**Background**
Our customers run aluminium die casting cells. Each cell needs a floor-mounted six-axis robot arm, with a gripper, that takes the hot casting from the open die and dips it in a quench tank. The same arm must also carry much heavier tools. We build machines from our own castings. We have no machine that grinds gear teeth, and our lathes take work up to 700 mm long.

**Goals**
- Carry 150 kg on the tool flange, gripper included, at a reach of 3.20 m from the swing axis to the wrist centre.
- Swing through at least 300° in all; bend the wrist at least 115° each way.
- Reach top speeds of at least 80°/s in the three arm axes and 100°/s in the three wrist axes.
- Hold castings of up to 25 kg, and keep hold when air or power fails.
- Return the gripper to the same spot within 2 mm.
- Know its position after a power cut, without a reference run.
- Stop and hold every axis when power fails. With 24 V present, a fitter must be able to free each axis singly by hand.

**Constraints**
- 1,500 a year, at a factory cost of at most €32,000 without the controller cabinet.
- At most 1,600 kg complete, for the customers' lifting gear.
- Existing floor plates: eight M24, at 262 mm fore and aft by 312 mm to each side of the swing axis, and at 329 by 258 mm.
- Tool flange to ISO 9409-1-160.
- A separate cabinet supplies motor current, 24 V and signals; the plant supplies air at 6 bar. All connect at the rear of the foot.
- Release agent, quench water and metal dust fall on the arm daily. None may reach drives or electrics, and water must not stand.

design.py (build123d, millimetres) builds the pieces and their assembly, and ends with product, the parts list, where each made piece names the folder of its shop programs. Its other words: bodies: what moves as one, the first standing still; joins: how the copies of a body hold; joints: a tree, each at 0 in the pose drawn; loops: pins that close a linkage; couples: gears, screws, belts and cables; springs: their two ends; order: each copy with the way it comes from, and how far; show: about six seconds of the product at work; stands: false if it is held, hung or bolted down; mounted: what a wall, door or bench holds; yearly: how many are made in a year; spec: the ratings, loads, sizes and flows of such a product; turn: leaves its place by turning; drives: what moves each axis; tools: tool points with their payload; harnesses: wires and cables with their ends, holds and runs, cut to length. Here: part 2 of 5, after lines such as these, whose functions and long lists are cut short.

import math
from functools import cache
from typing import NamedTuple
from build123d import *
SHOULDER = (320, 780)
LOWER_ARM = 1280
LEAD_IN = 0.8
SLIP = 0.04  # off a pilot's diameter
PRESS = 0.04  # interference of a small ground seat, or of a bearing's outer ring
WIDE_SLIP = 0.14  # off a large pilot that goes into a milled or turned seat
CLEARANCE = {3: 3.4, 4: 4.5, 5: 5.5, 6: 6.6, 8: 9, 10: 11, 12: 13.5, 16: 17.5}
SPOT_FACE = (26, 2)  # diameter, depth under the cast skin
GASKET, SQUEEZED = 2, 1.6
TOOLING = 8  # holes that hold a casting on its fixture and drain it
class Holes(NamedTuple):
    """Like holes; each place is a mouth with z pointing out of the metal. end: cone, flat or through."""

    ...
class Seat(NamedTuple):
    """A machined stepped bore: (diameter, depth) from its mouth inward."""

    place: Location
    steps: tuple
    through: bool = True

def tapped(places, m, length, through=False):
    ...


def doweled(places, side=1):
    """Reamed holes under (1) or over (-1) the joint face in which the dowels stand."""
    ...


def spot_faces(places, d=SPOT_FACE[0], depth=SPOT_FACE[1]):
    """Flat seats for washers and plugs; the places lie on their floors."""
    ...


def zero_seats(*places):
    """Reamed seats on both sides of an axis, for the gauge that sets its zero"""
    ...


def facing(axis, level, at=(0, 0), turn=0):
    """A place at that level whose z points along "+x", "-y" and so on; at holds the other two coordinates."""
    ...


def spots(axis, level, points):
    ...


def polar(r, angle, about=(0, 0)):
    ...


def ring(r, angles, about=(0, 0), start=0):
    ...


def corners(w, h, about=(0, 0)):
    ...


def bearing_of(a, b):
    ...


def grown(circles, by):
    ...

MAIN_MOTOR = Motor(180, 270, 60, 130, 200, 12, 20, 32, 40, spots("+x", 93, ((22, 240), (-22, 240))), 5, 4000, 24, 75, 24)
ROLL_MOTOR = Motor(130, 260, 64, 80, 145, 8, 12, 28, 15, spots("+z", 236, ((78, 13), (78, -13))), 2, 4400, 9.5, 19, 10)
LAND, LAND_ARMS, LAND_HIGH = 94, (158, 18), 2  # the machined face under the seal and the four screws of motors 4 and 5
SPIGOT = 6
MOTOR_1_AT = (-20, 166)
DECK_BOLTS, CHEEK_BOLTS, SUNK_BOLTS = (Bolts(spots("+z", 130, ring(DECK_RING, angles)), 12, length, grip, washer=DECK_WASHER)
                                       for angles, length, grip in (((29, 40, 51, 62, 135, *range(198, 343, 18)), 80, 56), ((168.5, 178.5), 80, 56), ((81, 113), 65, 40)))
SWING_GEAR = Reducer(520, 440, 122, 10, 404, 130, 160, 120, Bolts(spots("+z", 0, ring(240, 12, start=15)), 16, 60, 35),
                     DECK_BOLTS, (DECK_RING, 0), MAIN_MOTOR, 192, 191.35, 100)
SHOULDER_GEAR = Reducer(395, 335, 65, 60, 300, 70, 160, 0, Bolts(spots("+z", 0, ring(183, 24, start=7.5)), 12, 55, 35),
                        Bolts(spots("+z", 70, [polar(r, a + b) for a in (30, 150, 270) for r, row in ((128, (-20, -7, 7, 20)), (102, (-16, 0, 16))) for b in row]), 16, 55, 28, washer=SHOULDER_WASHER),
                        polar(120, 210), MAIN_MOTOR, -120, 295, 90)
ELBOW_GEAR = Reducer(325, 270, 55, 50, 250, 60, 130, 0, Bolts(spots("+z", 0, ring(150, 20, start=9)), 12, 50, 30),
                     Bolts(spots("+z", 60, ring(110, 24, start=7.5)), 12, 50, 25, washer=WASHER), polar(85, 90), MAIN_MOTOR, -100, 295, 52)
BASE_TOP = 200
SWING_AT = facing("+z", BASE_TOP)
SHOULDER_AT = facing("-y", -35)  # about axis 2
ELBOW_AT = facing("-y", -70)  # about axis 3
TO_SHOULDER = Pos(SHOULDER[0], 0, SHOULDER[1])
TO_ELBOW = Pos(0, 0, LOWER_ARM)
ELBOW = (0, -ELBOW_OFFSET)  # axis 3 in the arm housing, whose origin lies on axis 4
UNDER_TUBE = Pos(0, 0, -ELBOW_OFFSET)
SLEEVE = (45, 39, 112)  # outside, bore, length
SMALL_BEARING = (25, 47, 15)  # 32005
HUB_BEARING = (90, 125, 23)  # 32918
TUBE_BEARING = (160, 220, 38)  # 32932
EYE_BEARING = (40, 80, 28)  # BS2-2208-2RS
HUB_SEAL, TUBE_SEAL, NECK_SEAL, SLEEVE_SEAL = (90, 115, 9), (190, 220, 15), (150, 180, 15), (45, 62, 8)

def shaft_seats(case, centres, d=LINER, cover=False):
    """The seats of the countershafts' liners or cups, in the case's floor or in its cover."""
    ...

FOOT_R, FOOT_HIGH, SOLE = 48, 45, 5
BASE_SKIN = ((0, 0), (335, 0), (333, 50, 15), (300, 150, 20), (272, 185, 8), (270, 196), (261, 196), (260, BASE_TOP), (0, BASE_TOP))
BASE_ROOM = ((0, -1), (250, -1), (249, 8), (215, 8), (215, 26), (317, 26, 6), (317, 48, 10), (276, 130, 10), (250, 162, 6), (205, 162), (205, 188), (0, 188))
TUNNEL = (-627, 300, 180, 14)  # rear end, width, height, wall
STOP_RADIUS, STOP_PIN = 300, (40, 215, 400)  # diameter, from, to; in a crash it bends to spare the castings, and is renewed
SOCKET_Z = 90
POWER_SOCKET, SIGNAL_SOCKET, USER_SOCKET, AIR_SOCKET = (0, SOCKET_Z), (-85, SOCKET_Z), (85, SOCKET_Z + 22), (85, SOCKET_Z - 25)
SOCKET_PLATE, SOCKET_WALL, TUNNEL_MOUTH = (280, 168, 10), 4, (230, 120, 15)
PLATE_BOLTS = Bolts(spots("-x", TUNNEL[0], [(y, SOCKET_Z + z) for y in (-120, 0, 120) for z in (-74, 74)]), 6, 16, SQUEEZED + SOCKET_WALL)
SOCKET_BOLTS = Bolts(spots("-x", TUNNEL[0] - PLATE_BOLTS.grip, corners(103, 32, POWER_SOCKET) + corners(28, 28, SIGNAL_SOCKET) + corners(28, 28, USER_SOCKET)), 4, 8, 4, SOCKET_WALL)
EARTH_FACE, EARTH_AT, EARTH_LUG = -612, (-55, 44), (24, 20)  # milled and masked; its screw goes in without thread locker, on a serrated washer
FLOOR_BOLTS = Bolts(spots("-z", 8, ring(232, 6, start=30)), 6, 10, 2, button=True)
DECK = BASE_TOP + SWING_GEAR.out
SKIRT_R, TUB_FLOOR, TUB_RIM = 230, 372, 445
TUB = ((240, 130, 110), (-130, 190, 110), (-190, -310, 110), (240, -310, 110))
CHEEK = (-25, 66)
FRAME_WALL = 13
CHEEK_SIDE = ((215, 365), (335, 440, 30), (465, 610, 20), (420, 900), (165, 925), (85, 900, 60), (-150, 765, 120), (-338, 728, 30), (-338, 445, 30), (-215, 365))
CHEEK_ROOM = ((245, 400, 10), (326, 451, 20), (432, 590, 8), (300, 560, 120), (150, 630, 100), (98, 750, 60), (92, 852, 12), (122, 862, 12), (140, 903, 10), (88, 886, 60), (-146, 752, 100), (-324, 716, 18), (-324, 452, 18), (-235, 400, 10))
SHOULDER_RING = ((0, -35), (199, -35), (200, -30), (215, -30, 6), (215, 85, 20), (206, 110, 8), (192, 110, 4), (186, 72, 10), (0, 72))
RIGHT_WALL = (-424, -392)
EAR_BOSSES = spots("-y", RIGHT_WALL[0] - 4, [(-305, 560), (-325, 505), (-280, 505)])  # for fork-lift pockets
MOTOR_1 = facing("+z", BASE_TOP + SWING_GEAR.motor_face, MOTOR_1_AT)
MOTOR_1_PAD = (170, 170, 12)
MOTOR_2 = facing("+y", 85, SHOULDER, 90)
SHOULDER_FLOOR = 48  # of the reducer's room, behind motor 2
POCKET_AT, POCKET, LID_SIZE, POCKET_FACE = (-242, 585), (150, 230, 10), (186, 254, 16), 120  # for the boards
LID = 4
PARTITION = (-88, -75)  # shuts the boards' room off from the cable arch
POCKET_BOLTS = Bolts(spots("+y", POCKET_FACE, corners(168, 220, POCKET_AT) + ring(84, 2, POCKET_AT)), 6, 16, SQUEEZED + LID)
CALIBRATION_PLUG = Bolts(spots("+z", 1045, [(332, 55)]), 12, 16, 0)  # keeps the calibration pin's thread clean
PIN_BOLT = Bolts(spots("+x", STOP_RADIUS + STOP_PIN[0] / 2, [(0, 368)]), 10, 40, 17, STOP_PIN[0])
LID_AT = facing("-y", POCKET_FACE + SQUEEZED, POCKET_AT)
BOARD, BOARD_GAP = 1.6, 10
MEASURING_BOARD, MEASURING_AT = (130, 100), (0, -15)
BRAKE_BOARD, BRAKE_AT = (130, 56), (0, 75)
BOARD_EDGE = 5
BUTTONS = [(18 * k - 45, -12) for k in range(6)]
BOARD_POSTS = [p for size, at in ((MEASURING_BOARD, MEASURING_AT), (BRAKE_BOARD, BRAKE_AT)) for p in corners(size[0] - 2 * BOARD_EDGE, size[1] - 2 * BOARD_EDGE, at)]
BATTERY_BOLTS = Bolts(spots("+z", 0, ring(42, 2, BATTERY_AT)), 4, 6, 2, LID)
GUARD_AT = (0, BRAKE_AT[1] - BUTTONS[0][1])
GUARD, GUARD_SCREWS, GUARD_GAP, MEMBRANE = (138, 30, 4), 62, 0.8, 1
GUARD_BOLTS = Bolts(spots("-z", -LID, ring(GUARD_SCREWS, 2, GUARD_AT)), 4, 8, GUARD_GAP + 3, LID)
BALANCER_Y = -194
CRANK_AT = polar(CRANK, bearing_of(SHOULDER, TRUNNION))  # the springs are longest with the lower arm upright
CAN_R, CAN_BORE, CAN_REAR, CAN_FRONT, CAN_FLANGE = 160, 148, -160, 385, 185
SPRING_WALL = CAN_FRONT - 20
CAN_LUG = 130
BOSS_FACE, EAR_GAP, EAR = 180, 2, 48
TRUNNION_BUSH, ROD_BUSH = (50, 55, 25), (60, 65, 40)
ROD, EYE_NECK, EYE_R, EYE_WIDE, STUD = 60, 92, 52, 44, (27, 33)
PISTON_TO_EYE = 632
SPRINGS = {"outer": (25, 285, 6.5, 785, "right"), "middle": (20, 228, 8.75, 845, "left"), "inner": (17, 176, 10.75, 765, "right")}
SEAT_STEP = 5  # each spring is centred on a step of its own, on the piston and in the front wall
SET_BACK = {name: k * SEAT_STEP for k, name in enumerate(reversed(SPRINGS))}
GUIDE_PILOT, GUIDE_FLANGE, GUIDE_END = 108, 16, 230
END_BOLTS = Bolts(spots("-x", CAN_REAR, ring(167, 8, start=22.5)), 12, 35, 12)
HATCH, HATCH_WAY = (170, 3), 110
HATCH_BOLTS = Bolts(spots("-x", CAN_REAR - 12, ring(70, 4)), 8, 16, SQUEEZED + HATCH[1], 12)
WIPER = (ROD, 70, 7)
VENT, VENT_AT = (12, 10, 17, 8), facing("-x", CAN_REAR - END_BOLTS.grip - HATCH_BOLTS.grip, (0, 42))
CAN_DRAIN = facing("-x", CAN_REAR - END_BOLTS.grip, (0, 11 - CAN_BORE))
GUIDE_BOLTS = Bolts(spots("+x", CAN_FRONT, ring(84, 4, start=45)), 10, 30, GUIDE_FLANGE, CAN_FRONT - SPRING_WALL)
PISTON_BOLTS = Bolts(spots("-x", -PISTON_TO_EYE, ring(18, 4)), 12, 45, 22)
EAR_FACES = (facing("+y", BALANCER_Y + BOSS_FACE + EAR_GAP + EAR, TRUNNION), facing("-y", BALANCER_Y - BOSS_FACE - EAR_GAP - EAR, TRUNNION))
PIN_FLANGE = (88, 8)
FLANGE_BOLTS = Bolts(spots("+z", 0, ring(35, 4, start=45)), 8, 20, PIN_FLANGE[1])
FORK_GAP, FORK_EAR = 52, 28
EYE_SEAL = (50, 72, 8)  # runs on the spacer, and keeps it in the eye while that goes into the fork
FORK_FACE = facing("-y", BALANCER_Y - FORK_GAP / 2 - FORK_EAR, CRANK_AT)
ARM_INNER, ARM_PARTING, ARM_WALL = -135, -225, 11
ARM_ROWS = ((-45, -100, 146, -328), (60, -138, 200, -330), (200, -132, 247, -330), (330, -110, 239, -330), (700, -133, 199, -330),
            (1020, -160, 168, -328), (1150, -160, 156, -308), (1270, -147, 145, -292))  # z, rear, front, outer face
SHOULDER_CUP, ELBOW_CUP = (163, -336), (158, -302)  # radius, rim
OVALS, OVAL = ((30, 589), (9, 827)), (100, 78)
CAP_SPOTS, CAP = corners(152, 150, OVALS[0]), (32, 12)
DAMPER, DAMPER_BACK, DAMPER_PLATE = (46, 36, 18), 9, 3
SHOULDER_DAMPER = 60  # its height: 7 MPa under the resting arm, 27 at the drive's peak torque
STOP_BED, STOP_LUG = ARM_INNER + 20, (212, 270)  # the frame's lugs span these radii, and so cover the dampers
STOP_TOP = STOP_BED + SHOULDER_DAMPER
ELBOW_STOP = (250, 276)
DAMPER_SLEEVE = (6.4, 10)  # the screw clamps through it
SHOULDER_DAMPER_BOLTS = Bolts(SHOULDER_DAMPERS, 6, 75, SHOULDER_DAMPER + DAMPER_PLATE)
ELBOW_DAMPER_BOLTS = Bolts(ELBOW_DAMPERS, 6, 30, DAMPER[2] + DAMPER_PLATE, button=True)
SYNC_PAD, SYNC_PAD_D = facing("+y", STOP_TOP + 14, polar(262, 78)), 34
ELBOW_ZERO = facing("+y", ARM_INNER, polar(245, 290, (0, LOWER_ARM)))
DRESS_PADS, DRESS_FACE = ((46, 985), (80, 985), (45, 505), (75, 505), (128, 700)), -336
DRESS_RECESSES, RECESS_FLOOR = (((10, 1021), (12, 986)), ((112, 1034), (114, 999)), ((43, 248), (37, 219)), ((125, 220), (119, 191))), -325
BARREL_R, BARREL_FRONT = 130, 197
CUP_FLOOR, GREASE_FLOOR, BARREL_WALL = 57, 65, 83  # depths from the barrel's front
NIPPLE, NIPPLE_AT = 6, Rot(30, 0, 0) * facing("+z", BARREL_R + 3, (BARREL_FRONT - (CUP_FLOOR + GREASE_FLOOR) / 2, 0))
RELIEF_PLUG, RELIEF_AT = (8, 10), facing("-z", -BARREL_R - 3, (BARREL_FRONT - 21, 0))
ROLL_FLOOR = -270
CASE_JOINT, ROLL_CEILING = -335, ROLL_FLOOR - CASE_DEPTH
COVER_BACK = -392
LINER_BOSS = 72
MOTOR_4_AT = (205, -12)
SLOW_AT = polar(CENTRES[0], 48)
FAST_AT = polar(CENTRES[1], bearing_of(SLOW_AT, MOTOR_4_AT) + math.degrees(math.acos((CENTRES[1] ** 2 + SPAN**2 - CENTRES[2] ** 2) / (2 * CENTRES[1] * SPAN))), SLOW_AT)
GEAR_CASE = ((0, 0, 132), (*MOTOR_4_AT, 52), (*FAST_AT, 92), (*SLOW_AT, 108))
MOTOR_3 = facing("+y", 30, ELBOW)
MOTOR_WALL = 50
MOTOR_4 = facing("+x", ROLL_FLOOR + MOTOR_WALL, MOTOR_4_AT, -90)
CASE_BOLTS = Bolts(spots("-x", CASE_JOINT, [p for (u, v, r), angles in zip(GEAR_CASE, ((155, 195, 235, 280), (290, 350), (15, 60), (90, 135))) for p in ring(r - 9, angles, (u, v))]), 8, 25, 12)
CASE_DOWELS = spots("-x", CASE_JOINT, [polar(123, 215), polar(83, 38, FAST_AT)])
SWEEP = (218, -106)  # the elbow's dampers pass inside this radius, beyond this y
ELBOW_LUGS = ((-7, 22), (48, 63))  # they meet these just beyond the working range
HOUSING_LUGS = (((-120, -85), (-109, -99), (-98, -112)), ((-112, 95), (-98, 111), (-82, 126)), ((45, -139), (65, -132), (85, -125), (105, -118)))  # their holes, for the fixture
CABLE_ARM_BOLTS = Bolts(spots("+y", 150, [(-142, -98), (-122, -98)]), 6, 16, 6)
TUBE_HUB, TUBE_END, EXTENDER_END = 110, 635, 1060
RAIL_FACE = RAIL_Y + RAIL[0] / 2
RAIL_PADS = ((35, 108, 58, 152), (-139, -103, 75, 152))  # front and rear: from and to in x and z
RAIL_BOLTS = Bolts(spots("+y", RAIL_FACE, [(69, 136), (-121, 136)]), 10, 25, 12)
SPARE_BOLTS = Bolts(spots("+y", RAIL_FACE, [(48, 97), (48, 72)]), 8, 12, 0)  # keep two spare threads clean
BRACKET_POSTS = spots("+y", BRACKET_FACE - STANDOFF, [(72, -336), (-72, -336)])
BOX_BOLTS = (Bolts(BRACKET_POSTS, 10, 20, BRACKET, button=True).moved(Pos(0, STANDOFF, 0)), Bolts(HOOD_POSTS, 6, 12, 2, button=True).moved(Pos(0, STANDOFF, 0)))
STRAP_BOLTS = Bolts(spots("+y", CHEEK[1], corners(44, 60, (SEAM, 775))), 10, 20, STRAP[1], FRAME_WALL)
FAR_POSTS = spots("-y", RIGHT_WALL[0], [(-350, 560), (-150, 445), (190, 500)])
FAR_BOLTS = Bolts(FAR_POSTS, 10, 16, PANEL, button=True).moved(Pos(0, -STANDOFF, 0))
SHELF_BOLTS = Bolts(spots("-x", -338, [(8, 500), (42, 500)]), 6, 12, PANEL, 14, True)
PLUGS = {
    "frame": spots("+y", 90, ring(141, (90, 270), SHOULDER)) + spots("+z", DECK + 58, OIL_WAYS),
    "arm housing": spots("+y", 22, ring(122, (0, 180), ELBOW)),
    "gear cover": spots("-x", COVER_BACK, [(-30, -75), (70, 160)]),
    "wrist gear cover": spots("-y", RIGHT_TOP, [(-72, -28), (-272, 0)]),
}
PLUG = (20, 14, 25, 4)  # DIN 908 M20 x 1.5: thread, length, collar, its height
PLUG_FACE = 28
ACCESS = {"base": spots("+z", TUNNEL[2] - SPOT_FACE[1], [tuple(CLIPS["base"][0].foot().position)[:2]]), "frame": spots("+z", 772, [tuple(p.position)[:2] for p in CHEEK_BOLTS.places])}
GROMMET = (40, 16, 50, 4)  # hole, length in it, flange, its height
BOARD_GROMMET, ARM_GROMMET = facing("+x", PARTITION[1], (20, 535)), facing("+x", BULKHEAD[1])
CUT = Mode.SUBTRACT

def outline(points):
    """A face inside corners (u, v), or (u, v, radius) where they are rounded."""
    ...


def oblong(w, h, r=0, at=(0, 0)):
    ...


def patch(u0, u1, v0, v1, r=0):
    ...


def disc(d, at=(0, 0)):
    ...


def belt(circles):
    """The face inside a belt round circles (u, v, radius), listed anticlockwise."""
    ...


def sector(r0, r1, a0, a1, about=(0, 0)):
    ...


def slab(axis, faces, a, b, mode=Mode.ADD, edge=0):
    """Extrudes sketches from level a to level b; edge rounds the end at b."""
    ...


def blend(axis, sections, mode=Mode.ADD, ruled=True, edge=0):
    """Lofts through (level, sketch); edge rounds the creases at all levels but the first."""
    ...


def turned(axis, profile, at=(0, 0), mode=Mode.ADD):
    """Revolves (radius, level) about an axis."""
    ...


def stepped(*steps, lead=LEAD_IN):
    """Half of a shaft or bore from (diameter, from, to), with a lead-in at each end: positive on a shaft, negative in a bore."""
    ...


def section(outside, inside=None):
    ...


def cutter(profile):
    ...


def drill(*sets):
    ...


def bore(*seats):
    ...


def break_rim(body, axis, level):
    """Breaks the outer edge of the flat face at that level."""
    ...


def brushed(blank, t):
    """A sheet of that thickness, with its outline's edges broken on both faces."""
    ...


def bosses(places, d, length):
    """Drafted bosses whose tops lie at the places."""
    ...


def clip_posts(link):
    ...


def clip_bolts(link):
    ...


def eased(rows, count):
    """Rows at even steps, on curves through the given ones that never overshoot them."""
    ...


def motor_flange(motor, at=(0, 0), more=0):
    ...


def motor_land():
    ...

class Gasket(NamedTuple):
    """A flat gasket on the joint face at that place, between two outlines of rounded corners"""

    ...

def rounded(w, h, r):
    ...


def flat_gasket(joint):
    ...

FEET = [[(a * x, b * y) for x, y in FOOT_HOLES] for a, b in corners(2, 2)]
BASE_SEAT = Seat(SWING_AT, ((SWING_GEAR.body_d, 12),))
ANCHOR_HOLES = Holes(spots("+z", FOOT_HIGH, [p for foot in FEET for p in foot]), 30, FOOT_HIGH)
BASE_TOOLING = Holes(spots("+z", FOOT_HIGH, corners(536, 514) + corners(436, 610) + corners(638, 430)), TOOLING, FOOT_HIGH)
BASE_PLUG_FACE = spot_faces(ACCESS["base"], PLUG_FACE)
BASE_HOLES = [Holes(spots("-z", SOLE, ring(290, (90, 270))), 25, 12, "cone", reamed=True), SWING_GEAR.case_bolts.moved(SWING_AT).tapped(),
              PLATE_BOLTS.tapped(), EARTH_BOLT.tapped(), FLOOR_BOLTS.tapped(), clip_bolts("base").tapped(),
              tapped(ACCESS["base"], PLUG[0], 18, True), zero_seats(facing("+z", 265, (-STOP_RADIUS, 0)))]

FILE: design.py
@cache
def base_casting():
    rear, wide, high, wall = TUNNEL
    with BuildPart() as base:
        turned("z", BASE_SKIN)
        slab("z", [Rot(0, 0, a) * patch(276, 340, -19, 19, 12) for a in range(-135, 136, 15)], 150, BASE_TOP, CUT)  # seats for extra stops
        for foot in FEET:
            root = polar(230, bearing_of((0, 0), foot[0]) / 2 + bearing_of((0, 0), foot[1]) / 2)
            pad = sorted([(*p, FOOT_R) for p in foot], key=lambda c: bearing_of((0, 0), c)) + [(*root, 125)]
            blend("z", [(0, belt(pad)), (FOOT_HIGH, belt(grown(pad, -2)))], edge=6)
            blend("z", [(FOOT_HIGH - 5, Rot(0, 0, bearing_of((0, 0), root)) * patch(200, 362, -84, 84, 25)),
                        (146, Rot(0, 0, bearing_of((0, 0), root)) * patch(200, 292, -60, 60, 25))])
        slab("x", outline([(wide / 2 + 4, 0), (wide / 2, high, 20), (-wide / 2, high, 20), (-wide / 2 - 4, 0)]), -200, rear)
        blend("z", [(high - 5, patch(-345, -274, -29, 29, 6)), (265, patch(-325, -277, -26, 26, 6))])  # the stop pin meets this lug
        turned("z", BASE_ROOM, mode=CUT)
        slab("x", patch(wall - wide / 2, wide / 2 - wall, 27, high - wall - 6, 10), -240, rear + 20, CUT)
        slab("x", oblong(*TUNNEL_MOUTH, (0, SOCKET_Z)), rear + 21, rear, CUT)
        slab("z", patch(rear - 1, 400, -400, 400) - [belt([(*p, FOOT_R - 20) for p in foot]) for foot in FEET], 0, SOLE, CUT)
        slab("x", oblong(EARTH_LUG[0] + 4, 34, 5, (EARTH_AT[0], EARTH_AT[1] - 5)), EARTH_FACE + 3, EARTH_FACE + 24)  # earth lug
        slab("x", oblong(*EARTH_LUG, 4, EARTH_AT), EARTH_FACE, EARTH_FACE + 4)
        clip_posts("base")
    return base.part


def make_base():
    with BuildPart() as base:
        add(base_casting())
        break_rim(base, "x", TUNNEL[0])
        bore(BASE_SEAT)
        drill(ANCHOR_HOLES, BASE_TOOLING, BASE_PLUG_FACE, *BASE_HOLES)
    return base.part


def make_bottom_cover():
    with BuildPart() as cover:
        slab("z", disc(490), 8 - FLOOR_BOLTS.grip, 8)
        drill(FLOOR_BOLTS.clear(), Holes(spots("+z", 8, ring(195, 3)), 8, FLOOR_BOLTS.grip))  # with drains
    return cover.part


def make_connector_plate():
    inner, outer = TUNNEL[0] - SQUEEZED, TUNNEL[0] - PLATE_BOLTS.grip
    with BuildPart() as plate:
        slab("x", oblong(*SOCKET_PLATE, (0, SOCKET_Z)), inner, outer)
        slab("x", [oblong(84, 38, 2, POWER_SOCKET), disc(27, SIGNAL_SOCKET), disc(27, USER_SOCKET), disc(20.5, AIR_SOCKET)], inner, outer, CUT)
        drill(PLATE_BOLTS.clear(), SOCKET_BOLTS.tapped())
    return plate.part


PLATE_GASKET = Gasket(facing("-x", TUNNEL[0], (0, SOCKET_Z)), rounded(*SOCKET_PLATE), rounded(*TUNNEL_MOUTH), PLATE_BOLTS)


def make_plate_gasket():
    return flat_gasket(PLATE_GASKET)


# ================================================================ frame
GUIDE_D, GUIDE_COLLAR = 100, (130, DECK + SPIGOT + 1, DECK + SPIGOT + 5)  # the collar is caught between carrier and frame
GUIDE_RIM = TUB_FLOOR + 23  # stands above any water in the tub
FRAME_SEATS = [Seat(facing("-z", DECK), ((SWING_GEAR.spigot, GUIDE_COLLAR[2] - DECK), (GUIDE_D, TUB_FLOOR - DECK))),
               Seat(facing("-z", 345, (STOP_RADIUS, 0)), ((STOP_PIN[0], STOP_PIN[2] - 345),), False),
               MAIN_MOTOR.seat(MOTOR_1, 52, (36, SWING_GEAR.motor_face - SWING_GEAR.out)), MAIN_MOTOR.seat(MOTOR_2, 37),
               Seat(TO_SHOULDER * SHOULDER_AT, ((SHOULDER_GEAR.body_d, 15),)), *(Seat(face, ((TRUNNION_BUSH[0], EAR),)) for face in EAR_FACES)]
FRAME_PORTS = [tapped(PLUGS["frame"][:2], PLUG[0], 42, True), tapped(PLUGS["frame"][2:], PLUG[0], 50, True)]
FRAME_TOOLING = [Holes(spots("+y", CHEEK[1], [(x, z) for x in (-60, 10, 70) for z in (625, 680, 735)]), TOOLING, CHEEK[1] - CHEEK[0]),
                 Holes(spots("-z", DECK + 4, ring(216, (45, 60, 140, 200, 220, *range(260, 341, 20)))), TOOLING, TUB_FLOOR - DECK)]
DECK_HOLE, DECK_FACE = 14.5, 21  # the cutter that faces a washer's seat passes through the screw's hole
DECK_HOLES = Holes(tuple(SWING_AT * p * Rot(180, 0, 0) for bolts in (DECK_BOLTS, CHEEK_BOLTS, SUNK_BOLTS) for p in bolts.places), DECK_HOLE, DECK_BOLTS.grip + SPOT_FACE[1])
DECK_FACES = spot_faces(DECK_BOLTS.heads() + CHEEK_BOLTS.heads(), DECK_FACE).moved(SWING_AT)
SUNK_FACES = spot_faces(SUNK_BOLTS.heads(), DECK_FACE, DECK_BOLTS.grip - SUNK_BOLTS.grip).moved(SWING_AT)
PORT_FACES = [spot_faces(places, PLUG_FACE) for places in (PLUGS["frame"][:2], PLUGS["frame"][2:], ACCESS["frame"])]
TUB_DRAIN = Holes((Rot(0, 0, 315) * facing("+x", SKIRT_R + 10, (0, DECK + 23)),), 12, 86, "cone")
FRAME_HOLES = [doweled(SWING_GEAR.dowels(), -1).moved(SWING_AT), SHOULDER_GEAR.case_bolts.moved(TO_SHOULDER * SHOULDER_AT).tapped(),
               *(MAIN_MOTOR.bolts().moved(m).tapped() for m in (MOTOR_1, MOTOR_2)), *(FLANGE_BOLTS.moved(face).tapped() for face in EAR_FACES),
               POCKET_BOLTS.tapped(), CALIBRATION_PLUG.tapped(), PIN_BOLT.clear()._replace(depth=20), STRAP_BOLTS.tapped(), SHELF_BOLTS.tapped(), tapped(FAR_POSTS, FAR_BOLTS.m, 17),
               clip_bolts("frame").tapped(), Holes(spots("+y", 75, [(370, 1017)]), 20, 40), *FRAME_PORTS,
               tapped(ACCESS["frame"], PLUG[0], 36, True), TUB_DRAIN, tapped(EAR_BOSSES, 10, 15), zero_seats(facing("-x", -SKIRT_R - 1, (0, DECK + 16)))]


def stop_buttress(r):
    """The forward lug of axis 2, which runs down to the tub in line with the blow."""
    return outline([*ring(STOP_LUG[0], (-55, -45, -35), SHOULDER), (*polar(r, -35, SHOULDER), 3), (347, 434), (328, 448)])


@cache
def frame_casting():
    right, left = CHEEK
    hub = [(math.copysign(1, u), math.copysign(1, v)) for u, v, r in TUB]
    with BuildPart() as frame:
        turned("z", [(0, DECK), (204, DECK), (205, DECK + 4), (SKIRT_R, DECK + 4, 4), (SKIRT_R + 1, TUB_FLOOR - 4), (0, TUB_FLOOR - 4)])
        blend("z", [(356, belt([(*p, SKIRT_R - 6) for p in hub])), (TUB_RIM - 20, belt(TUB))])
        slab("z", belt(grown(TUB, 1)), TUB_RIM - 20, TUB_RIM)
        slab("z", oblong(226, 226, 30, MOTOR_1_AT), TUB_RIM - 3, 352, edge=12)
        blend("z", [(TUB_FLOOR, belt([(*p, SKIRT_R - 12) for p in hub])), (TUB_RIM - 9, belt(grown(TUB, -15)))], CUT)
        slab("z", belt(grown(TUB, -13)), TUB_RIM - 9, TUB_RIM, CUT)
        slab("z", oblong(206, 206, 22, MOTOR_1_AT), DECK + 58, TUB_RIM + 1, CUT)
        slab("z", sector(88, 156, 200, 340), DECK + 20, TUB_FLOOR, CUT)
        turned("z", [(102, DECK), (148, DECK), (146, DECK + 8), (104, DECK + 8)], mode=CUT)
        turned("z", [(160, TUB_FLOOR - 2), (202, TUB_FLOOR - 2), (199, DECK + 58, 4), (163, DECK + 58, 4)])  # bolt ring
        slab("z", oblong(*MOTOR_1_PAD, MOTOR_1_AT), TUB_FLOOR - 2, MOTOR_1.position.Z)
        slab("z", disc(330) & patch(-200, 200, left - 6, 200), TUB_FLOOR - 2, DECK + 58)  # no water stands beside motor 1
        bosses(spot_faces(PLUGS["frame"][2:]).places, 38, 42)
        # the hollow cheek, with the shoulder's housing, a lifting lug and the lugs that the dampers meet
        slab("y", outline(CHEEK_SIDE), right, left)
        turned("y", SHOULDER_RING, SHOULDER)
        slab("y", outline([(418, 965), (396, 1045, 10), (283, 1045, 10), (268, 975)]), 35, 75, edge=4)
        slab("y", outline([(520, 745), (517, 636, 14), (455, 597, 10), (420, 640)]), right - 3, 80, edge=8)
        inner, outer = STOP_LUG
        blend("y", [(y, stop_buttress(r)) for y, r in ((STOP_BED + 3, outer), (right, outer), (40, outer - 32))])
        blend("y", [(y, sector(inner, outer, 161, end, SHOULDER)) for y, end in ((STOP_BED + 3, 172), (right + FRAME_WALL, 188))])
        slab("y", motor_flange(MAIN_MOTOR, SHOULDER), 70, MOTOR_2.position.Y)
        bosses(spot_faces(PLUGS["frame"][:2]).places, 38, 22)
        slab("y", Pos(*SHOULDER) * patch(-17, 17, 88, 141), 70, 83)  # rib under the filler's boss, and the pad beside it
        slab("y", Pos(*SHOULDER) * patch(16, 72, 126, 150, 4), 70, 76)
        bosses(spot_faces(ACCESS["frame"]).places, 40, 26)
        slab("y", oblong(*LID_SIZE, POCKET_AT), left - 2, POCKET_FACE)
        slab("x", outline([(-300, 430), (0, 430), (0, 572), (-45, 572), (-130, 480, 120), (-300, 448)]), 334, 348)  # front web
        slab("x", oblong(50, 36, 6, (-70, 470)), 346, 352, edge=2)
        turned("z", [(0, 345), (34, 345, 3), (36, 440), (0, 440)], (STOP_RADIUS, 0))
        slab("y", patch(326, 342, 428, 452), right, left - FRAME_WALL)  # no crevice is left between cheek and tub
        bosses(PIN_BOLT.heads(), 22, 8)
        # the two ears that carry the balancer
        slab("y", outline([(-432, 610), (-410, 500, 60), (-270, 385, 30), (-120, 385), (0, 420), (255, 420), (255, 555, 20), (185, 555, 20), (140, 455, 40), (-150, 470, 200), (-290, 565, 120), (-345, 665)]), *RIGHT_WALL)
        blend("y", [(-192, patch(-146, -60, 340, 394, 6)), (RIGHT_WALL[1] - 2, patch(-268, -140, 388, 440, 6))])  # buttress
        slab("y", outline([(-430, 600), (-336, 530), (-300, 530), (-300, 715), (-400, 690)]), -8, 32)
        for face in EAR_FACES:
            add(cutter([(0, 0), (56, 0), (62, -6), (62, 4 - EAR), (40, 4 - EAR), (38, -EAR), (0, -EAR)]).moved(face))
        bosses(EAR_BOSSES, 24, 6)
        slab("y", list((outline(CHEEK_ROOM) - patch(*PARTITION, DECK, 1000)).faces()), right + FRAME_WALL, left - FRAME_WALL, CUT)
        slab("z", patch(-196, -160, right + FRAME_WALL + 1, left - FRAME_WALL - 1, 8), DECK + 58, 410, CUT)  # well for the two screws inside
        extrude(BOARD_GROMMET * disc(GROMMET[0]), PARTITION[0] - PARTITION[1], mode=CUT)
        slab("y", outline([(PARTITION[1], TUB_FLOOR), (75, TUB_FLOOR), (150, 402), (260, 402), (260, 535, 40), (PARTITION[1], 590, 70)]), right - 1, left - FRAME_WALL - 1, CUT)  # cable arch
        slab("y", oblong(*POCKET, POCKET_AT), 20, POCKET_FACE, CUT)
        slab("y", oblong(80, 64, 30, (215, 482)), 20, left + 1, CUT)  # way to motors 1 and 2
        turned("y", [(0, -20), (171, -20), (171, SHOULDER_FLOOR, 10), (0, SHOULDER_FLOOR)], SHOULDER, CUT)
        clip_posts("frame")
    return frame.part


def make_frame():
    with BuildPart() as frame:
        add(frame_casting())
        bore(*FRAME_SEATS)
        drill(DECK_HOLES, DECK_FACES, SUNK_FACES, *PORT_FACES, *FRAME_HOLES, *FRAME_TOOLING)
    return frame.part


CABLE_GUIDE = (stepped((GUIDE_D + 10, BASE_TOP - 20, GUIDE_COLLAR[1]), GUIDE_COLLAR, (GUIDE_D + 0.2, GUIDE_COLLAR[2], GUIDE_RIM)), stepped((GUIDE_D - 10, BASE_TOP - 20, GUIDE_RIM), lead=-2))
STOP_PIN_SIDE = stepped((STOP_PIN[0] - SLIP, *STOP_PIN[1:]), lead=2)


def make_cable_guide():
    with BuildPart() as guide:
        turned("z", section(*CABLE_GUIDE))
    return guide.part


def make_stop_pin():
    with BuildPart() as pin:
        turned("z", section(STOP_PIN_SIDE))
        drill(PIN_BOLT.moved(Pos(-STOP_RADIUS, 0, 0)).tapped())
    return pin.part


LID_SCREWS = POCKET_BOLTS.moved(LID_AT.inverse()).clear()
LID_THREADS = [tapped(spots("+z", 0, BOARD_POSTS), 3, LID, True), BATTERY_BOLTS.tapped(), GUARD_BOLTS.tapped()]


def make_board_lid():
    with BuildPart() as lid:
        slab("z", oblong(*LID_SIZE), -LID, 0)
        slab("z", [disc(12, (x, GUARD_AT[1])) for x, y in BUTTONS], -LID, 0, CUT)
        drill(LID_SCREWS, *LID_THREADS)
    return lid.part


LID_GASKET = Gasket(LID_AT, rounded(*LID_SIZE), rounded(*POCKET), POCKET_BOLTS)


def make_lid_gasket():
    return flat_gasket(LID_GASKET)


def make_button_guard():
    with BuildPart() as guard:
        slab("z", oblong(*GUARD, GUARD_AT), -LID - GUARD_BOLTS.grip, -LID - GUARD_GAP)
        slab("z", oblong(108, 18, 8, GUARD_AT), -LID - GUARD_BOLTS.grip, -LID, CUT)
        drill(GUARD_BOLTS.clear())
    return guard.part


def make_button_membrane():
    with BuildPart() as membrane:
        slab("z", oblong(*GUARD), 0, MEMBRANE)
        drill(Holes(spots("+z", MEMBRANE, ring(GUARD_SCREWS, 2)), CLEARANCE[GUARD_BOLTS.m], MEMBRANE))
    return membrane.part


def bare_board(size):
    with BuildPart() as board:
        slab("z", oblong(*size), 0, BOARD)
        drill(Holes(spots("+z", BOARD, corners(size[0] - 2 * BOARD_EDGE, size[1] - 2 * BOARD_EDGE)), 3.2, BOARD))
    return board.part


def make_measuring_board():
    return bare_board(MEASURING_BOARD)


def make_brake_board():
    return bare_board(BRAKE_BOARD)


# ================================================================ balancer
CAN_SKIN = [(CAN_FLANGE - LEAD_IN, CAN_REAR), (CAN_FLANGE, CAN_REAR + LEAD_IN), (CAN_FLANGE, CAN_REAR + 42, 10), (CAN_R, CAN_REAR + 50, 8),
            (CAN_R, CAN_FRONT - 72), (CAN_R - 2, CAN_FRONT - 68), (CAN_R - 2, CAN_FRONT - 4, 24), (104, CAN_FRONT - 4), (102, CAN_FRONT)]
CAN_STEPS = [(SPRINGS[name][1] / 2 + 2, SPRING_WALL - SET_BACK[name] - back) for name in SPRINGS for back in (SEAT_STEP, 0)]
CAN_ROOM = [(CAN_BORE, CAN_REAR), (CAN_BORE, CAN_STEPS[0][1], 3), *CAN_STEPS,
            (GUIDE_PILOT / 2, SPRING_WALL), (GUIDE_PILOT / 2, CAN_FRONT - LEAD_IN), (GUIDE_PILOT / 2 + LEAD_IN, CAN_FRONT)]
CAN_SEATS = [Seat(facing(way, k * BOSS_FACE), (TRUNNION_BUSH[1:],), False) for way, k in (("+y", 1), ("-y", -1))]
CAN_HOLES = [END_BOLTS.tapped(), GUIDE_BOLTS.tapped(), Holes(spots("+y", 10, [(CAN_LUG, CAN_R + 18)]), 16, 20)]


@cache
def can_casting():
    with BuildPart() as can:
        turned("x", section(CAN_SKIN))
        bosses([s.place for s in CAN_SEATS], 84, 40)
        slab("y", outline([(CAN_LUG - 45, CAN_R - 6), (CAN_LUG + 45, CAN_R - 6), (CAN_LUG + 20, CAN_R + 38, 16), (CAN_LUG - 20, CAN_R + 38, 16)]), -10, 10)  # lifting lug
        turned("x", section(CAN_ROOM), mode=CUT)
    return can.part


def make_balancer_can():
    with BuildPart() as can:
        add(can_casting())
        bore(*CAN_SEATS)
        drill(*CAN_HOLES)
    return can.part


END_PLATE_THREADS = [HATCH_BOLTS.tapped(), tapped([CAN_DRAIN], PLUG[0], END_BOLTS.grip, True)]


def end_plate_blank():
    with BuildPart() as plate:
        slab("x", Rot(0, 0, 22.5) * outline([(*p, 40) for p in ring(CAN_FLANGE + 3, 8)]), CAN_REAR - END_BOLTS.grip, CAN_REAR)
        slab("x", disc(HATCH_WAY), CAN_REAR - END_BOLTS.grip, CAN_REAR, CUT)  # for the press tool
        drill(END_BOLTS.clear(), *END_PLATE_THREADS)
    return plate.part


def make_end_plate():
    return brushed(end_plate_blank(), END_BOLTS.grip)


def make_end_hatch():
    with BuildPart() as hatch:
        slab("x", disc(HATCH[0]), VENT_AT.position.X, VENT_AT.position.X + HATCH[1])
        drill(HATCH_BOLTS.clear(), Holes((VENT_AT,), VENT[0] + 0.2, HATCH[1]))
    return hatch.part


HATCH_GASKET = Gasket(facing("-x", CAN_REAR - END_BOLTS.grip), *(rounded(d, d, d / 2 - 0.5) for d in (HATCH[0], HATCH_WAY)), HATCH_BOLTS)


def make_hatch_gasket():
    return flat_gasket(HATCH_GASKET)


GUIDE_FACE = CAN_FRONT + GUIDE_FLANGE
WIPER_FLOOR = GUIDE_FACE - WIPER[2]
FRONT_BUSH = WIPER_FLOOR - ROD_BUSH[2]
ROD_GUIDE = (stepped((86, GUIDE_END, SPRING_WALL - 5), (GUIDE_PILOT - WIDE_SLIP, SPRING_WALL - 5, CAN_FRONT), (200, CAN_FRONT, GUIDE_FACE), lead=2),
             stepped((ROD_BUSH[1], GUIDE_END, GUIDE_END + ROD_BUSH[2]), (ROD + 2, GUIDE_END + ROD_BUSH[2], FRONT_BUSH), (ROD_BUSH[1], FRONT_BUSH, WIPER_FLOOR), (WIPER[1], WIPER_FLOOR, GUIDE_FACE), lead=-LEAD_IN))
# Piston, rod and eye have their origin in the eye
PISTON_BACK = -PISTON_TO_EYE - PISTON_BOLTS.grip
PISTON_STEPS = [(outside - 2 * wire - 2, -PISTON_TO_EYE - SET_BACK[name], SEAT_STEP - PISTON_TO_EYE - SET_BACK[name]) for name, (wire, outside, *coiling) in SPRINGS.items()]
PISTON = (stepped((2 * CAN_BORE - 6, PISTON_BACK, PISTON_STEPS[0][1]), *PISTON_STEPS, (GUIDE_PILOT, PISTON_STEPS[-1][2], 16 - PISTON_TO_EYE), lead=2),
          [(ROD / 2, -PISTON_TO_EYE), (ROD / 2, 15 - PISTON_TO_EYE), (ROD / 2 + 1, 16 - PISTON_TO_EYE)])
ROD_SIDE = stepped((ROD - SLIP, -PISTON_TO_EYE, -EYE_NECK), (STUD[0], -EYE_NECK, STUD[1] - EYE_NECK), lead=1.5)
RELIEF = (24, 4)
EYE_SEAT = Seat(facing("-y", -EYE_WIDE / 2), ((EYE_BEARING[1] - PRESS, (EYE_WIDE + EYE_BEARING[2]) / 2), (EYE_SEAL[1], EYE_WIDE)))
EYE_THREAD = tapped([facing("-x", -EYE_NECK)], STUD[0], STUD[1] + 3)
EYE_LOCK = tapped([facing("+z", 30, (16 - EYE_NECK, 0))], 8, 20, True)  # a set screw keeps the rod from turning
EYE_LOCK_SCREW = (8, 16)


def make_rod_guide():
    with BuildPart() as guide:
        turned("x", section(*ROD_GUIDE))
        drill(GUIDE_BOLTS.clear())
    return guide.part


def make_piston():
    with BuildPart() as piston:
        turned("x", section(PISTON[0]))
        turned("x", section(PISTON[1]), mode=CUT)
        drill(PISTON_BOLTS.clear())
    return piston.part


def make_piston_rod():
    with BuildPart() as rod:
        turned("x", section(ROD_SIDE))
        turned("x", corners(4, RELIEF[1], (RELIEF[0] / 2 + 2, RELIEF[1] / 2 - EYE_NECK)), mode=CUT)
        drill(PISTON_BOLTS.tapped())
    return rod.part


@cache
def eye_casting():
    with BuildPart() as eye:
        slab("y", disc(2 * EYE_R), -EYE_WIDE / 2, EYE_WIDE / 2)
        slab("y", outline([(-EYE_NECK, 30), (-EYE_NECK, -30), (-60, -30, 40), (-25, -44), (-25, 44), (-60, 30, 40)]), -EYE_WIDE / 2, EYE_WIDE / 2)
    return eye.part


def make_rod_eye():
    with BuildPart() as eye:
        add(eye_casting())
        bore(EYE_SEAT)
        drill(EYE_THREAD, EYE_LOCK)
    return eye.part


def flanged_pin(*steps):
    return stepped(*steps, (PIN_FLANGE[0], 0, PIN_FLANGE[1]), lead=1.5)


TRUNNION_PIN = flanged_pin((TRUNNION_BUSH[0] - SLIP, 0.3 - EAR - EAR_GAP - TRUNNION_BUSH[2], 0))
# The bearing lies between the shaft's shoulder and a spacer, which bears on a faced boss of the inner ear
SPACER_LONG = (FORK_GAP - EYE_BEARING[2]) / 2 - 0.05
EYE_SHOULDER = -FORK_EAR - SPACER_LONG
EYE_SHAFT = flanged_pin((EYE_BEARING[0] - 0.01, -FORK_GAP - 2 * FORK_EAR, EYE_SHOULDER), (EYE_SEAL[0] - SLIP, EYE_SHOULDER, 0))
EYE_SPACER = (stepped((EYE_SEAL[0], 0, SPACER_LONG), lead=0.5), stepped((EYE_BEARING[0] + 0.1, 0, SPACER_LONG), lead=-0.5))


def make_trunnion_pin():
    with BuildPart() as pin:
        turned("z", section(TRUNNION_PIN))
        drill(FLANGE_BOLTS.clear())
    return pin.part


def make_eye_shaft():
    with BuildPart() as shaft:
        turned("z", section(EYE_SHAFT))
        drill(FLANGE_BOLTS.clear())
    return shaft.part


def make_eye_spacer():
    with BuildPart() as spacer:
        turned("z", section(*EYE_SPACER))
    return spacer.part


def tube(bore_d, outside, length):
    with BuildPart() as piece:
        with BuildSketch():
            Circle(outside / 2)
            Circle(bore_d / 2, mode=CUT)
        extrude(amount=length)
    return piece.part


def spring_room(name):
    wire, outside, coils, free, hand = SPRINGS[name]
    return tube(outside - 2 * wire, outside, SPRING_FITTED)


def make_outer_spring():
    return spring_room("outer")


def make_middle_spring():
    return spring_room("middle")


def make_inner_spring():
    return spring_room("inner")


# ================================================================ lower arm
SHOULDER_FACE = SHOULDER_AT.position.Y - SHOULDER_GEAR.out
ELBOW_FACE = ELBOW_AT.position.Y - ELBOW_GEAR.out
CUPS = (((0, 0), SHOULDER_FACE, *SHOULDER_CUP, SHOULDER_GEAR), ((0, LOWER_ARM), ELBOW_FACE, *ELBOW_CUP, ELBOW_GEAR))
ARM_SEATS = [*(Seat(facing("+y", face, at), ((gear.spigot, SPIGOT + 1),), False) for at, face, r, rim, gear in CUPS),
             Seat(FORK_FACE, ((EYE_SEAL[0], FORK_GAP + FORK_EAR), (EYE_BEARING[0], FORK_GAP + 2 * FORK_EAR)))]
FORK_BOSS, FORK_BOSS_D = FORK_FACE * Pos(0, 0, -FORK_GAP - FORK_EAR), 48
ARM_TOOLING = [Holes(spots("-y", face - gear.out_bolts.grip - SPOT_FACE[1], ring(36, 6, at)), TOOLING, gear.out_bolts.grip + SPOT_FACE[1] - 13) for at, face, r, rim, gear in CUPS]
CAP_PLACES = spots("+y", ARM_INNER + 8, CAP_SPOTS)
CUP_BOLTS = (SHOULDER_GEAR.out_bolts.moved(SHOULDER_AT), ELBOW_GEAR.out_bolts.moved(TO_ELBOW * ELBOW_AT))
CUP_FACES = [spot_faces(bolts.heads()) for bolts in CUP_BOLTS]

ARM_HOLES = [*(bolts.clear() for bolts in CUP_BOLTS),
             doweled(SHOULDER_GEAR.dowels(), -1).moved(SHOULDER_AT), doweled(ELBOW_GEAR.dowels(), -1).moved(TO_ELBOW * ELBOW_AT), FLANGE_BOLTS.moved(FORK_FACE).tapped(),
             SHOULDER_DAMPER_BOLTS.tapped(), ELBOW_DAMPER_BOLTS.tapped(), Holes(CAP_PLACES, 12, 10, "cone"), tapped(spots("-y", -336, DRESS_PADS), 8, 8), clip_bolts("lower arm").tapped(),
             Holes(spots("+y", STOP_TOP + 8, [polar(226, 78)]), 16, 12, "cone"), zero_seats(SYNC_PAD, ELBOW_ZERO),
             tapped(spots("-y", RECESS_FLOOR, [p for pair in DRESS_RECESSES for p in pair]), 8, 16, True)]


def arm_section(rear, front, outer, wall=0):
    """The beam's eight-sided section, drafted both ways from its parting."""
    rear, front, inner, outer, ease = rear + wall, front - wall, ARM_INNER - wall, outer + wall, wall * 0.6
    return outline([(front - 28 + ease, inner, 14), (rear + 82 - ease, inner, 30), (rear + 2, inner - 52 + ease, 22), (rear, ARM_PARTING), (rear + 2, outer + 52 - ease, 18),
                    (rear + 125 - ease, outer, 30), (front - 52 + ease, outer, 18), (front - 2, outer + 42 - ease, 18), (front, ARM_PARTING), (front - 3, inner - 30 + ease, 14)])


@cache
def arm_skin():
    with BuildPart() as arm:
        blend("z", [(z, arm_section(*row)) for z, *row in eased(ARM_ROWS, 20)], ruled=False)
        for at, face, r, rim, gear in CUPS:
            turned("y", [(0, face), (gear.out_d / 2, face), (gear.out_d / 2 + 1, face - 9), (r - 3, face - 10, 5), (r, ARM_PARTING + 1), (r - 3, rim, 5), (0, rim)], at)
        ear = [(*CRANK_AT, EYE_R), (-110, -22, 85)]
        slab("y", belt(ear), FORK_FACE.position.Y + 4, BALANCER_Y + FORK_GAP / 2 + FORK_EAR)
        bosses([FORK_FACE], PIN_FLANGE[0] + 4, 6)
        # the stop block between the shoulder's dampers, and its buttress
        blend("y", [(ARM_INNER - 4, sector(262, 332, 55, 91)), (STOP_TOP - 4, sector(264, 300, 57, 90))])
        slab("y", sector(205, 272, 51, 95), ARM_INNER - 4, STOP_BED)
        slab("y", outline([(*p, 6) for p in ring(210, (83.5, 62.5)) + ring(292, (62.5, 83.5))]), ARM_INNER, STOP_TOP + 8, edge=4)
        slab("y", sector(214, 270, 57, 89), ARM_INNER, STOP_TOP - 1)
        slab("y", Rot(0, 0, 78) * patch(237, 285, -2, 2), STOP_TOP + 5, STOP_TOP + 9, CUT)  # the zero mark
        bosses([SYNC_PAD], SYNC_PAD_D, 10)
        # the stop block between the elbow's dampers
        slab("y", sector(166, 218, ELBOW_STOP[0] - 7, ELBOW_STOP[1] + 7, (0, LOWER_ARM)), ARM_INNER - 24, ARM_INNER + 2)
        slab("y", sector(170, 213, *ELBOW_STOP, (0, LOWER_ARM)), ARM_INNER, SWEEP[1] - 4, edge=3)
        for bolts in (SHOULDER_DAMPER_BOLTS, ELBOW_DAMPER_BOLTS):
            extrude([place * patch(-31, 31, -DAMPER_BACK - 0.5, DAMPER[1]) for place in bolts.places], bolts.grip + 9, mode=CUT)
        bosses(CAP_PLACES, CAP[0], 16)
        slab("y", [belt([(*a, 17), (*b, 17)]) for a, b in (DRESS_PADS[:2], DRESS_PADS[2:4])] + [disc(34, p) for p in DRESS_PADS[4:]], -322, DRESS_FACE, edge=3)
        slab("y", [belt([(*a, 12), (*b, 12)]) for a, b in DRESS_RECESSES] + [disc(26, (0, 184))], RECESS_FLOOR, -340, CUT)
    return arm.part


@cache
def arm_casting():
    with BuildPart() as arm:
        add(arm_skin())
        blend("z", [(z, arm_section(*row, ARM_WALL)) for z, *row in eased(ARM_ROWS, 20)[1:-1]], CUT, ruled=False)
        slab("y", disc(290, (0, LOWER_ARM)), ELBOW_FACE - 12, ELBOW_FACE - 30)
        for at, face, r, rim, gear in CUPS:
            floor = face - gear.out_bolts.grip - SPOT_FACE[1]
            turned("y", [(0, floor), (r - 16, floor, 5), (r - 13, -340), (0, -340)], at, CUT)
            turned("y", [(0, face - 13), (48, face - 13), (50, face), (0, face)], at, CUT)
        slab("y", disc(30, (216, 209)), ARM_INNER + 1, ARM_INNER - 42, CUT)
        slab("y", Rot(0, 0, 73) * patch(228, 276, -22, 22, 14), ARM_INNER - ARM_WALL - 1, STOP_TOP - 18, CUT)  # the stop block is cored
        slab("y", [Pos(*at) * Rot(0, 0, 5) * oblong(OVAL[1], OVAL[0], 38) for at in OVALS], ARM_INNER + 1, ARM_INNER - 20, CUT)
        slab("y", sector(SHOULDER_CUP[0] + 1, 300, 155, 245), BALANCER_Y - FORK_GAP / 2, BALANCER_Y + FORK_GAP / 2 + 2, CUT)
        bosses([FORK_BOSS], FORK_BOSS_D, 4)
        slab("y", sector(172, 212, ELBOW_STOP[0] - 1, ELBOW_STOP[1] + 1, (0, LOWER_ARM)), ARM_INNER - 4, ARM_INNER - 22)
        bosses([ELBOW_ZERO * Pos(0, 0, -4)], 22, 13)
        clip_posts("lower arm")
    return arm.part


def make_lower_arm():
    with BuildPart() as arm:
        add(arm_casting())
        for level in (SHOULDER_FACE, ELBOW_FACE, FORK_FACE.position.Y):
            break_rim(arm, "y", level)
        bore(*ARM_SEATS)
        drill(*CUP_FACES, *ARM_HOLES, *ARM_TOOLING)
    return arm.part


def make_boss_cap():
    r, high = CAP[0] / 2, CAP[1]
    with BuildPart() as cap:
        turned("z", [(0, high), (r - 0.4, high, 3), (r, 0), (r - 2, 0), (r - 2.4, high - 2, 1), (6.5, high - 2), (6.3, 0), (6.15, -7), (5.8, -8), (4.6, -8), (4.3, high - 2), (0, high - 2)])
    return cap.part


def damper_outline(less):
    half, back, nose = DAMPER[0] / 2 - less, less - DAMPER_BACK, DAMPER[1] - DAMPER_BACK - less
    return outline([(k * u, v, 4) for k in (1, -1) for u, v in ((half, back), (half, nose - 14), (half - 10, nose))[::k]])


def damper_block(high):
    with BuildPart() as damper:
        blend("z", [(0, damper_outline(0)), (high, damper_outline(0.6))])
        turned("z", [(0, 0), (DAMPER_SLEEVE[1] / 2, 0), (DAMPER_SLEEVE[1] / 2 + high / 60, high), (0, high)], mode=CUT)
    return damper.part


def make_damper():
    return damper_block(DAMPER[2])


def make_shoulder_damper():
    return damper_block(SHOULDER_DAMPER)


def make_damper_plate():
    with BuildPart() as plate:
        slab("z", oblong(DAMPER[0] - 4, 2 * DAMPER_BACK - 2, 3), 0, DAMPER_PLATE)
        slab("z", disc(CLEARANCE[6]), 0, DAMPER_PLATE, CUT)
    return plate.part


# ================================================================ arm housing
ROLL_CASE = facing("-x", ROLL_FLOOR)
ROLL_SHAFTS = [(y, -z) for y, z in (SLOW_AT, FAST_AT, MOTOR_4_AT)]
HOUSING_SEATS = [Seat(facing("+x", BARREL_FRONT), ((TUBE_BEARING[1] - PRESS, CUP_FLOOR), (TUBE_BEARING[1] - 16, GREASE_FLOOR), (NECK_SEAL[1], GREASE_FLOOR + NECK_SEAL[2]), (NECK_SEAL[1] - 10, BARREL_WALL))),
                 Seat(ROLL_CASE, ((HUB_BEARING[1] - PRESS, HUB_BEARING[2] + 2), (HUB_SEAL[1], 40))),
                 *shaft_seats(ROLL_CASE, ROLL_SHAFTS, SMALL_BEARING[1]), ROLL_MOTOR.seat(MOTOR_4, MOTOR_WALL),
                 Seat(UNDER_TUBE * ELBOW_AT, ((ELBOW_GEAR.body_d, 15),)), MAIN_MOTOR.seat(MOTOR_3, 42)]
HOUSING_PORTS = tapped(PLUGS["arm housing"], PLUG[0], 34, True)
HOUSING_PLUG_FACES = spot_faces(PLUGS["arm housing"], PLUG_FACE)
HOUSING_TOOLING = [Holes(spots("-x", ROLL_FLOOR - 20, sum(HOUSING_LUGS, ())), TOOLING, 20), Holes(spots("+y", -30, [(-209, -125), (-195, -136), (-176, -130), (-180, -160)]), TOOLING, 26),
                   Holes(spots("+y", -30, ring(190, (-3, 2, 7, 12), ELBOW)), TOOLING, 100)]
HOUSING_HOLES = [ELBOW_GEAR.case_bolts.moved(UNDER_TUBE * ELBOW_AT).tapped(), MAIN_MOTOR.bolts().moved(MOTOR_3).tapped(), ROLL_MOTOR.bolts().moved(MOTOR_4).tapped(),
                 CASE_BOLTS.tapped(), doweled(CASE_DOWELS), RAIL_BOLTS.tapped(), SPARE_BOLTS.tapped(), CABLE_ARM_BOLTS.tapped(),
                 tapped(BRACKET_POSTS, BOX_BOLTS[0].m, 17), clip_bolts("arm housing").tapped(), HOUSING_PORTS,
                 Holes((NIPPLE_AT,), NIPPLE, 32, "cone", 8), Holes((RELIEF_AT,), RELIEF_PLUG[0], 24, "cone", RELIEF_PLUG[1] + 2),
                 zero_seats(facing("+y", -30, polar(190, 18, ELBOW)), Rot(45, 0, 0) * facing("+z", BARREL_R + 2, (BARREL_FRONT - 17, 0)))]


def fixture_lug(a, b):
    return belt([(0, 0, 90), *sorted([(*a, 14), (*b, 14)], key=lambda c: bearing_of((0, 0), c) % 360)])


def barrel_room():
    with BuildPart() as room:
        turned("x", section([(104, ROLL_FLOOR + 40), (104, -110), (BARREL_R - 12, 60), (BARREL_R - 12, BARREL_FRONT - BARREL_WALL)]))
        slab("y", patch(-280, 140, -130, 130), SWEEP[1] + 12, -130, CUT)
        slab("y", disc(364, ELBOW), -130, -34, CUT)
        slab("y", disc(304, ELBOW), -40, 2, CUT)
        slab("y", oblong(232, 232, 25, ELBOW), 0, 130, CUT)
        turned("x", section([(54, ROLL_FLOOR + 45), (54, TUBE_HUB - 32), (77, TUBE_HUB - 30), (78, BARREL_FRONT - BARREL_WALL)]))
    return room.part


@cache
def housing_casting():
    with BuildPart() as housing:
        turned("x", section([(115, ROLL_FLOOR + 10), (115, -110, 400), (BARREL_R - 1, 60, 400), (BARREL_R, 150), (BARREL_R + 2, 165), (BARREL_R + 1, BARREL_FRONT - 6, 5), (BARREL_R - 8, BARREL_FRONT - 4), (BARREL_R - 9, BARREL_FRONT)]))
        blend("x", [(CASE_JOINT, belt(GEAR_CASE)), (ROLL_FLOOR - 8, belt(grown(GEAR_CASE, -1))), (ROLL_FLOOR + 23, belt(grown(GEAR_CASE, -14)))], edge=10)
        blend("x", [(ROLL_FLOOR + 18, belt([(0, 0, 108), (52, 108, 76)])), (-150, belt([(0, 0, 96), (14, 38, 66)]))])
        slab("x", oblong(134, 134, 14, MOTOR_4_AT), MOTOR_4.position.X - LAND_HIGH, ROLL_FLOOR + 3, edge=12)
        extrude(MOTOR_4 * motor_land(), LAND_HIGH, dir=(-1, 0, 0))
        slab("x", patch(90, 160, -60, 40), MOTOR_4.position.X - 8, ROLL_FLOOR + 20)
        turned("y", [(0, -70), (168, -70), (168, -25, 12), (154, 10, 12), (0, 10)], ELBOW)
        slab("y", outline([(-150, -225), (150, -225), (185, -90, 20), (185, -40), (-235, -40), (-235, -110, 30)]), -56, -30)  # gussets
        slab("y", sector(160, 208, *ELBOW_LUGS[0], ELBOW), -30, -130, edge=3)
        slab("y", sector(160, 214, *ELBOW_LUGS[1], ELBOW), -90, -130)
        slab("x", [fixture_lug(holes[0], holes[-1]) for holes in HOUSING_LUGS], ROLL_FLOOR - 20, ROLL_FLOOR)
        slab("y", [patch(*pad, 10) for pad in RAIL_PADS], 20, RAIL_FACE)
        slab("y", patch(-152, -112, -108, -88, 8), 30, CABLE_ARM_BOLTS.places[0].position.Y)
        slab("y", disc(338, ELBOW), -70, -140, CUT)
        slab("y", sector(160, SWEEP[0], ELBOW_LUGS[1][1], 215, ELBOW), SWEEP[1], -140, CUT)
        slab("y", oblong(208, 208, 20, ELBOW), 24, 140, CUT)
        slab("y", motor_flange(MAIN_MOTOR, ELBOW), 5, MOTOR_3.position.Y)
        bosses(spot_faces(PLUGS["arm housing"]).places, 34, 16)
        bosses(BRACKET_POSTS, 24, 48)
        bosses((NIPPLE_AT, RELIEF_AT), 18, 8)
        add(barrel_room(), mode=CUT)
        slab("x", belt(grown(GEAR_CASE, -18)), CASE_JOINT, ROLL_FLOOR, CUT)
        turned("y", [(0, -55), (138, -55), (138, -12, 5), (0, -12)], ELBOW, CUT)
        clip_posts("arm housing")
    return housing.part


def make_arm_housing():
    with BuildPart() as housing:
        add(housing_casting())
        for axis, level in (("x", CASE_JOINT), ("x", BARREL_FRONT), ("y", MOTOR_3.position.Y)):
            break_rim(housing, axis, level)
        bore(*HOUSING_SEATS)
        drill(HOUSING_PLUG_FACES, *HOUSING_HOLES, *HOUSING_TOOLING)
    return housing.part


GEAR_COVER_SEATS = [*shaft_seats(ROLL_CASE, ROLL_SHAFTS, cover=True), Seat(facing("-x", COVER_BACK), (SLEEVE_SEAL[1:], (SLEEVE[0] + 5, 20)))]
# Both gear covers, and the frame on the carrier of axis 1, are bedded in flange sealant
GEAR_COVER_PORTS = tapped(PLUGS["gear cover"], PLUG[0], 20, True)
GEAR_COVER_HOLES = [CASE_BOLTS.sunk(CASE_JOINT - COVER_BACK - CASE_BOLTS.grip, 24), CASE_BOLTS.clear(), doweled(CASE_DOWELS, -1), GEAR_COVER_PORTS]


@cache
def gear_cover_casting():
    with BuildPart() as cover:
        blend("x", [(CASE_JOINT, belt(GEAR_CASE)), (COVER_BACK, belt(grown(GEAR_CASE, -4)))], edge=14)
        blend("x", [(CASE_JOINT, belt(grown(GEAR_CASE, -28))), (COVER_BACK + 12, belt(grown(GEAR_CASE, -31)))], CUT, edge=6)
        turned("x", section([(86, CASE_JOINT), (85, ROLL_CEILING - 1)]), SLOW_AT, CUT)  # room for the middle wheel
        bosses(spots("+x", ROLL_CEILING, (SLOW_AT, FAST_AT)), LINER_BOSS, 40)
        bosses(spots("+x", COVER_BACK + 20, [(0, 0)]), 84, 10)
        bosses([p * Pos(0, 0, -GEAR_COVER_PORTS.depth) * Rot(180, 0, 0) for p in PLUGS["gear cover"]], 34, 10)
    return cover.part
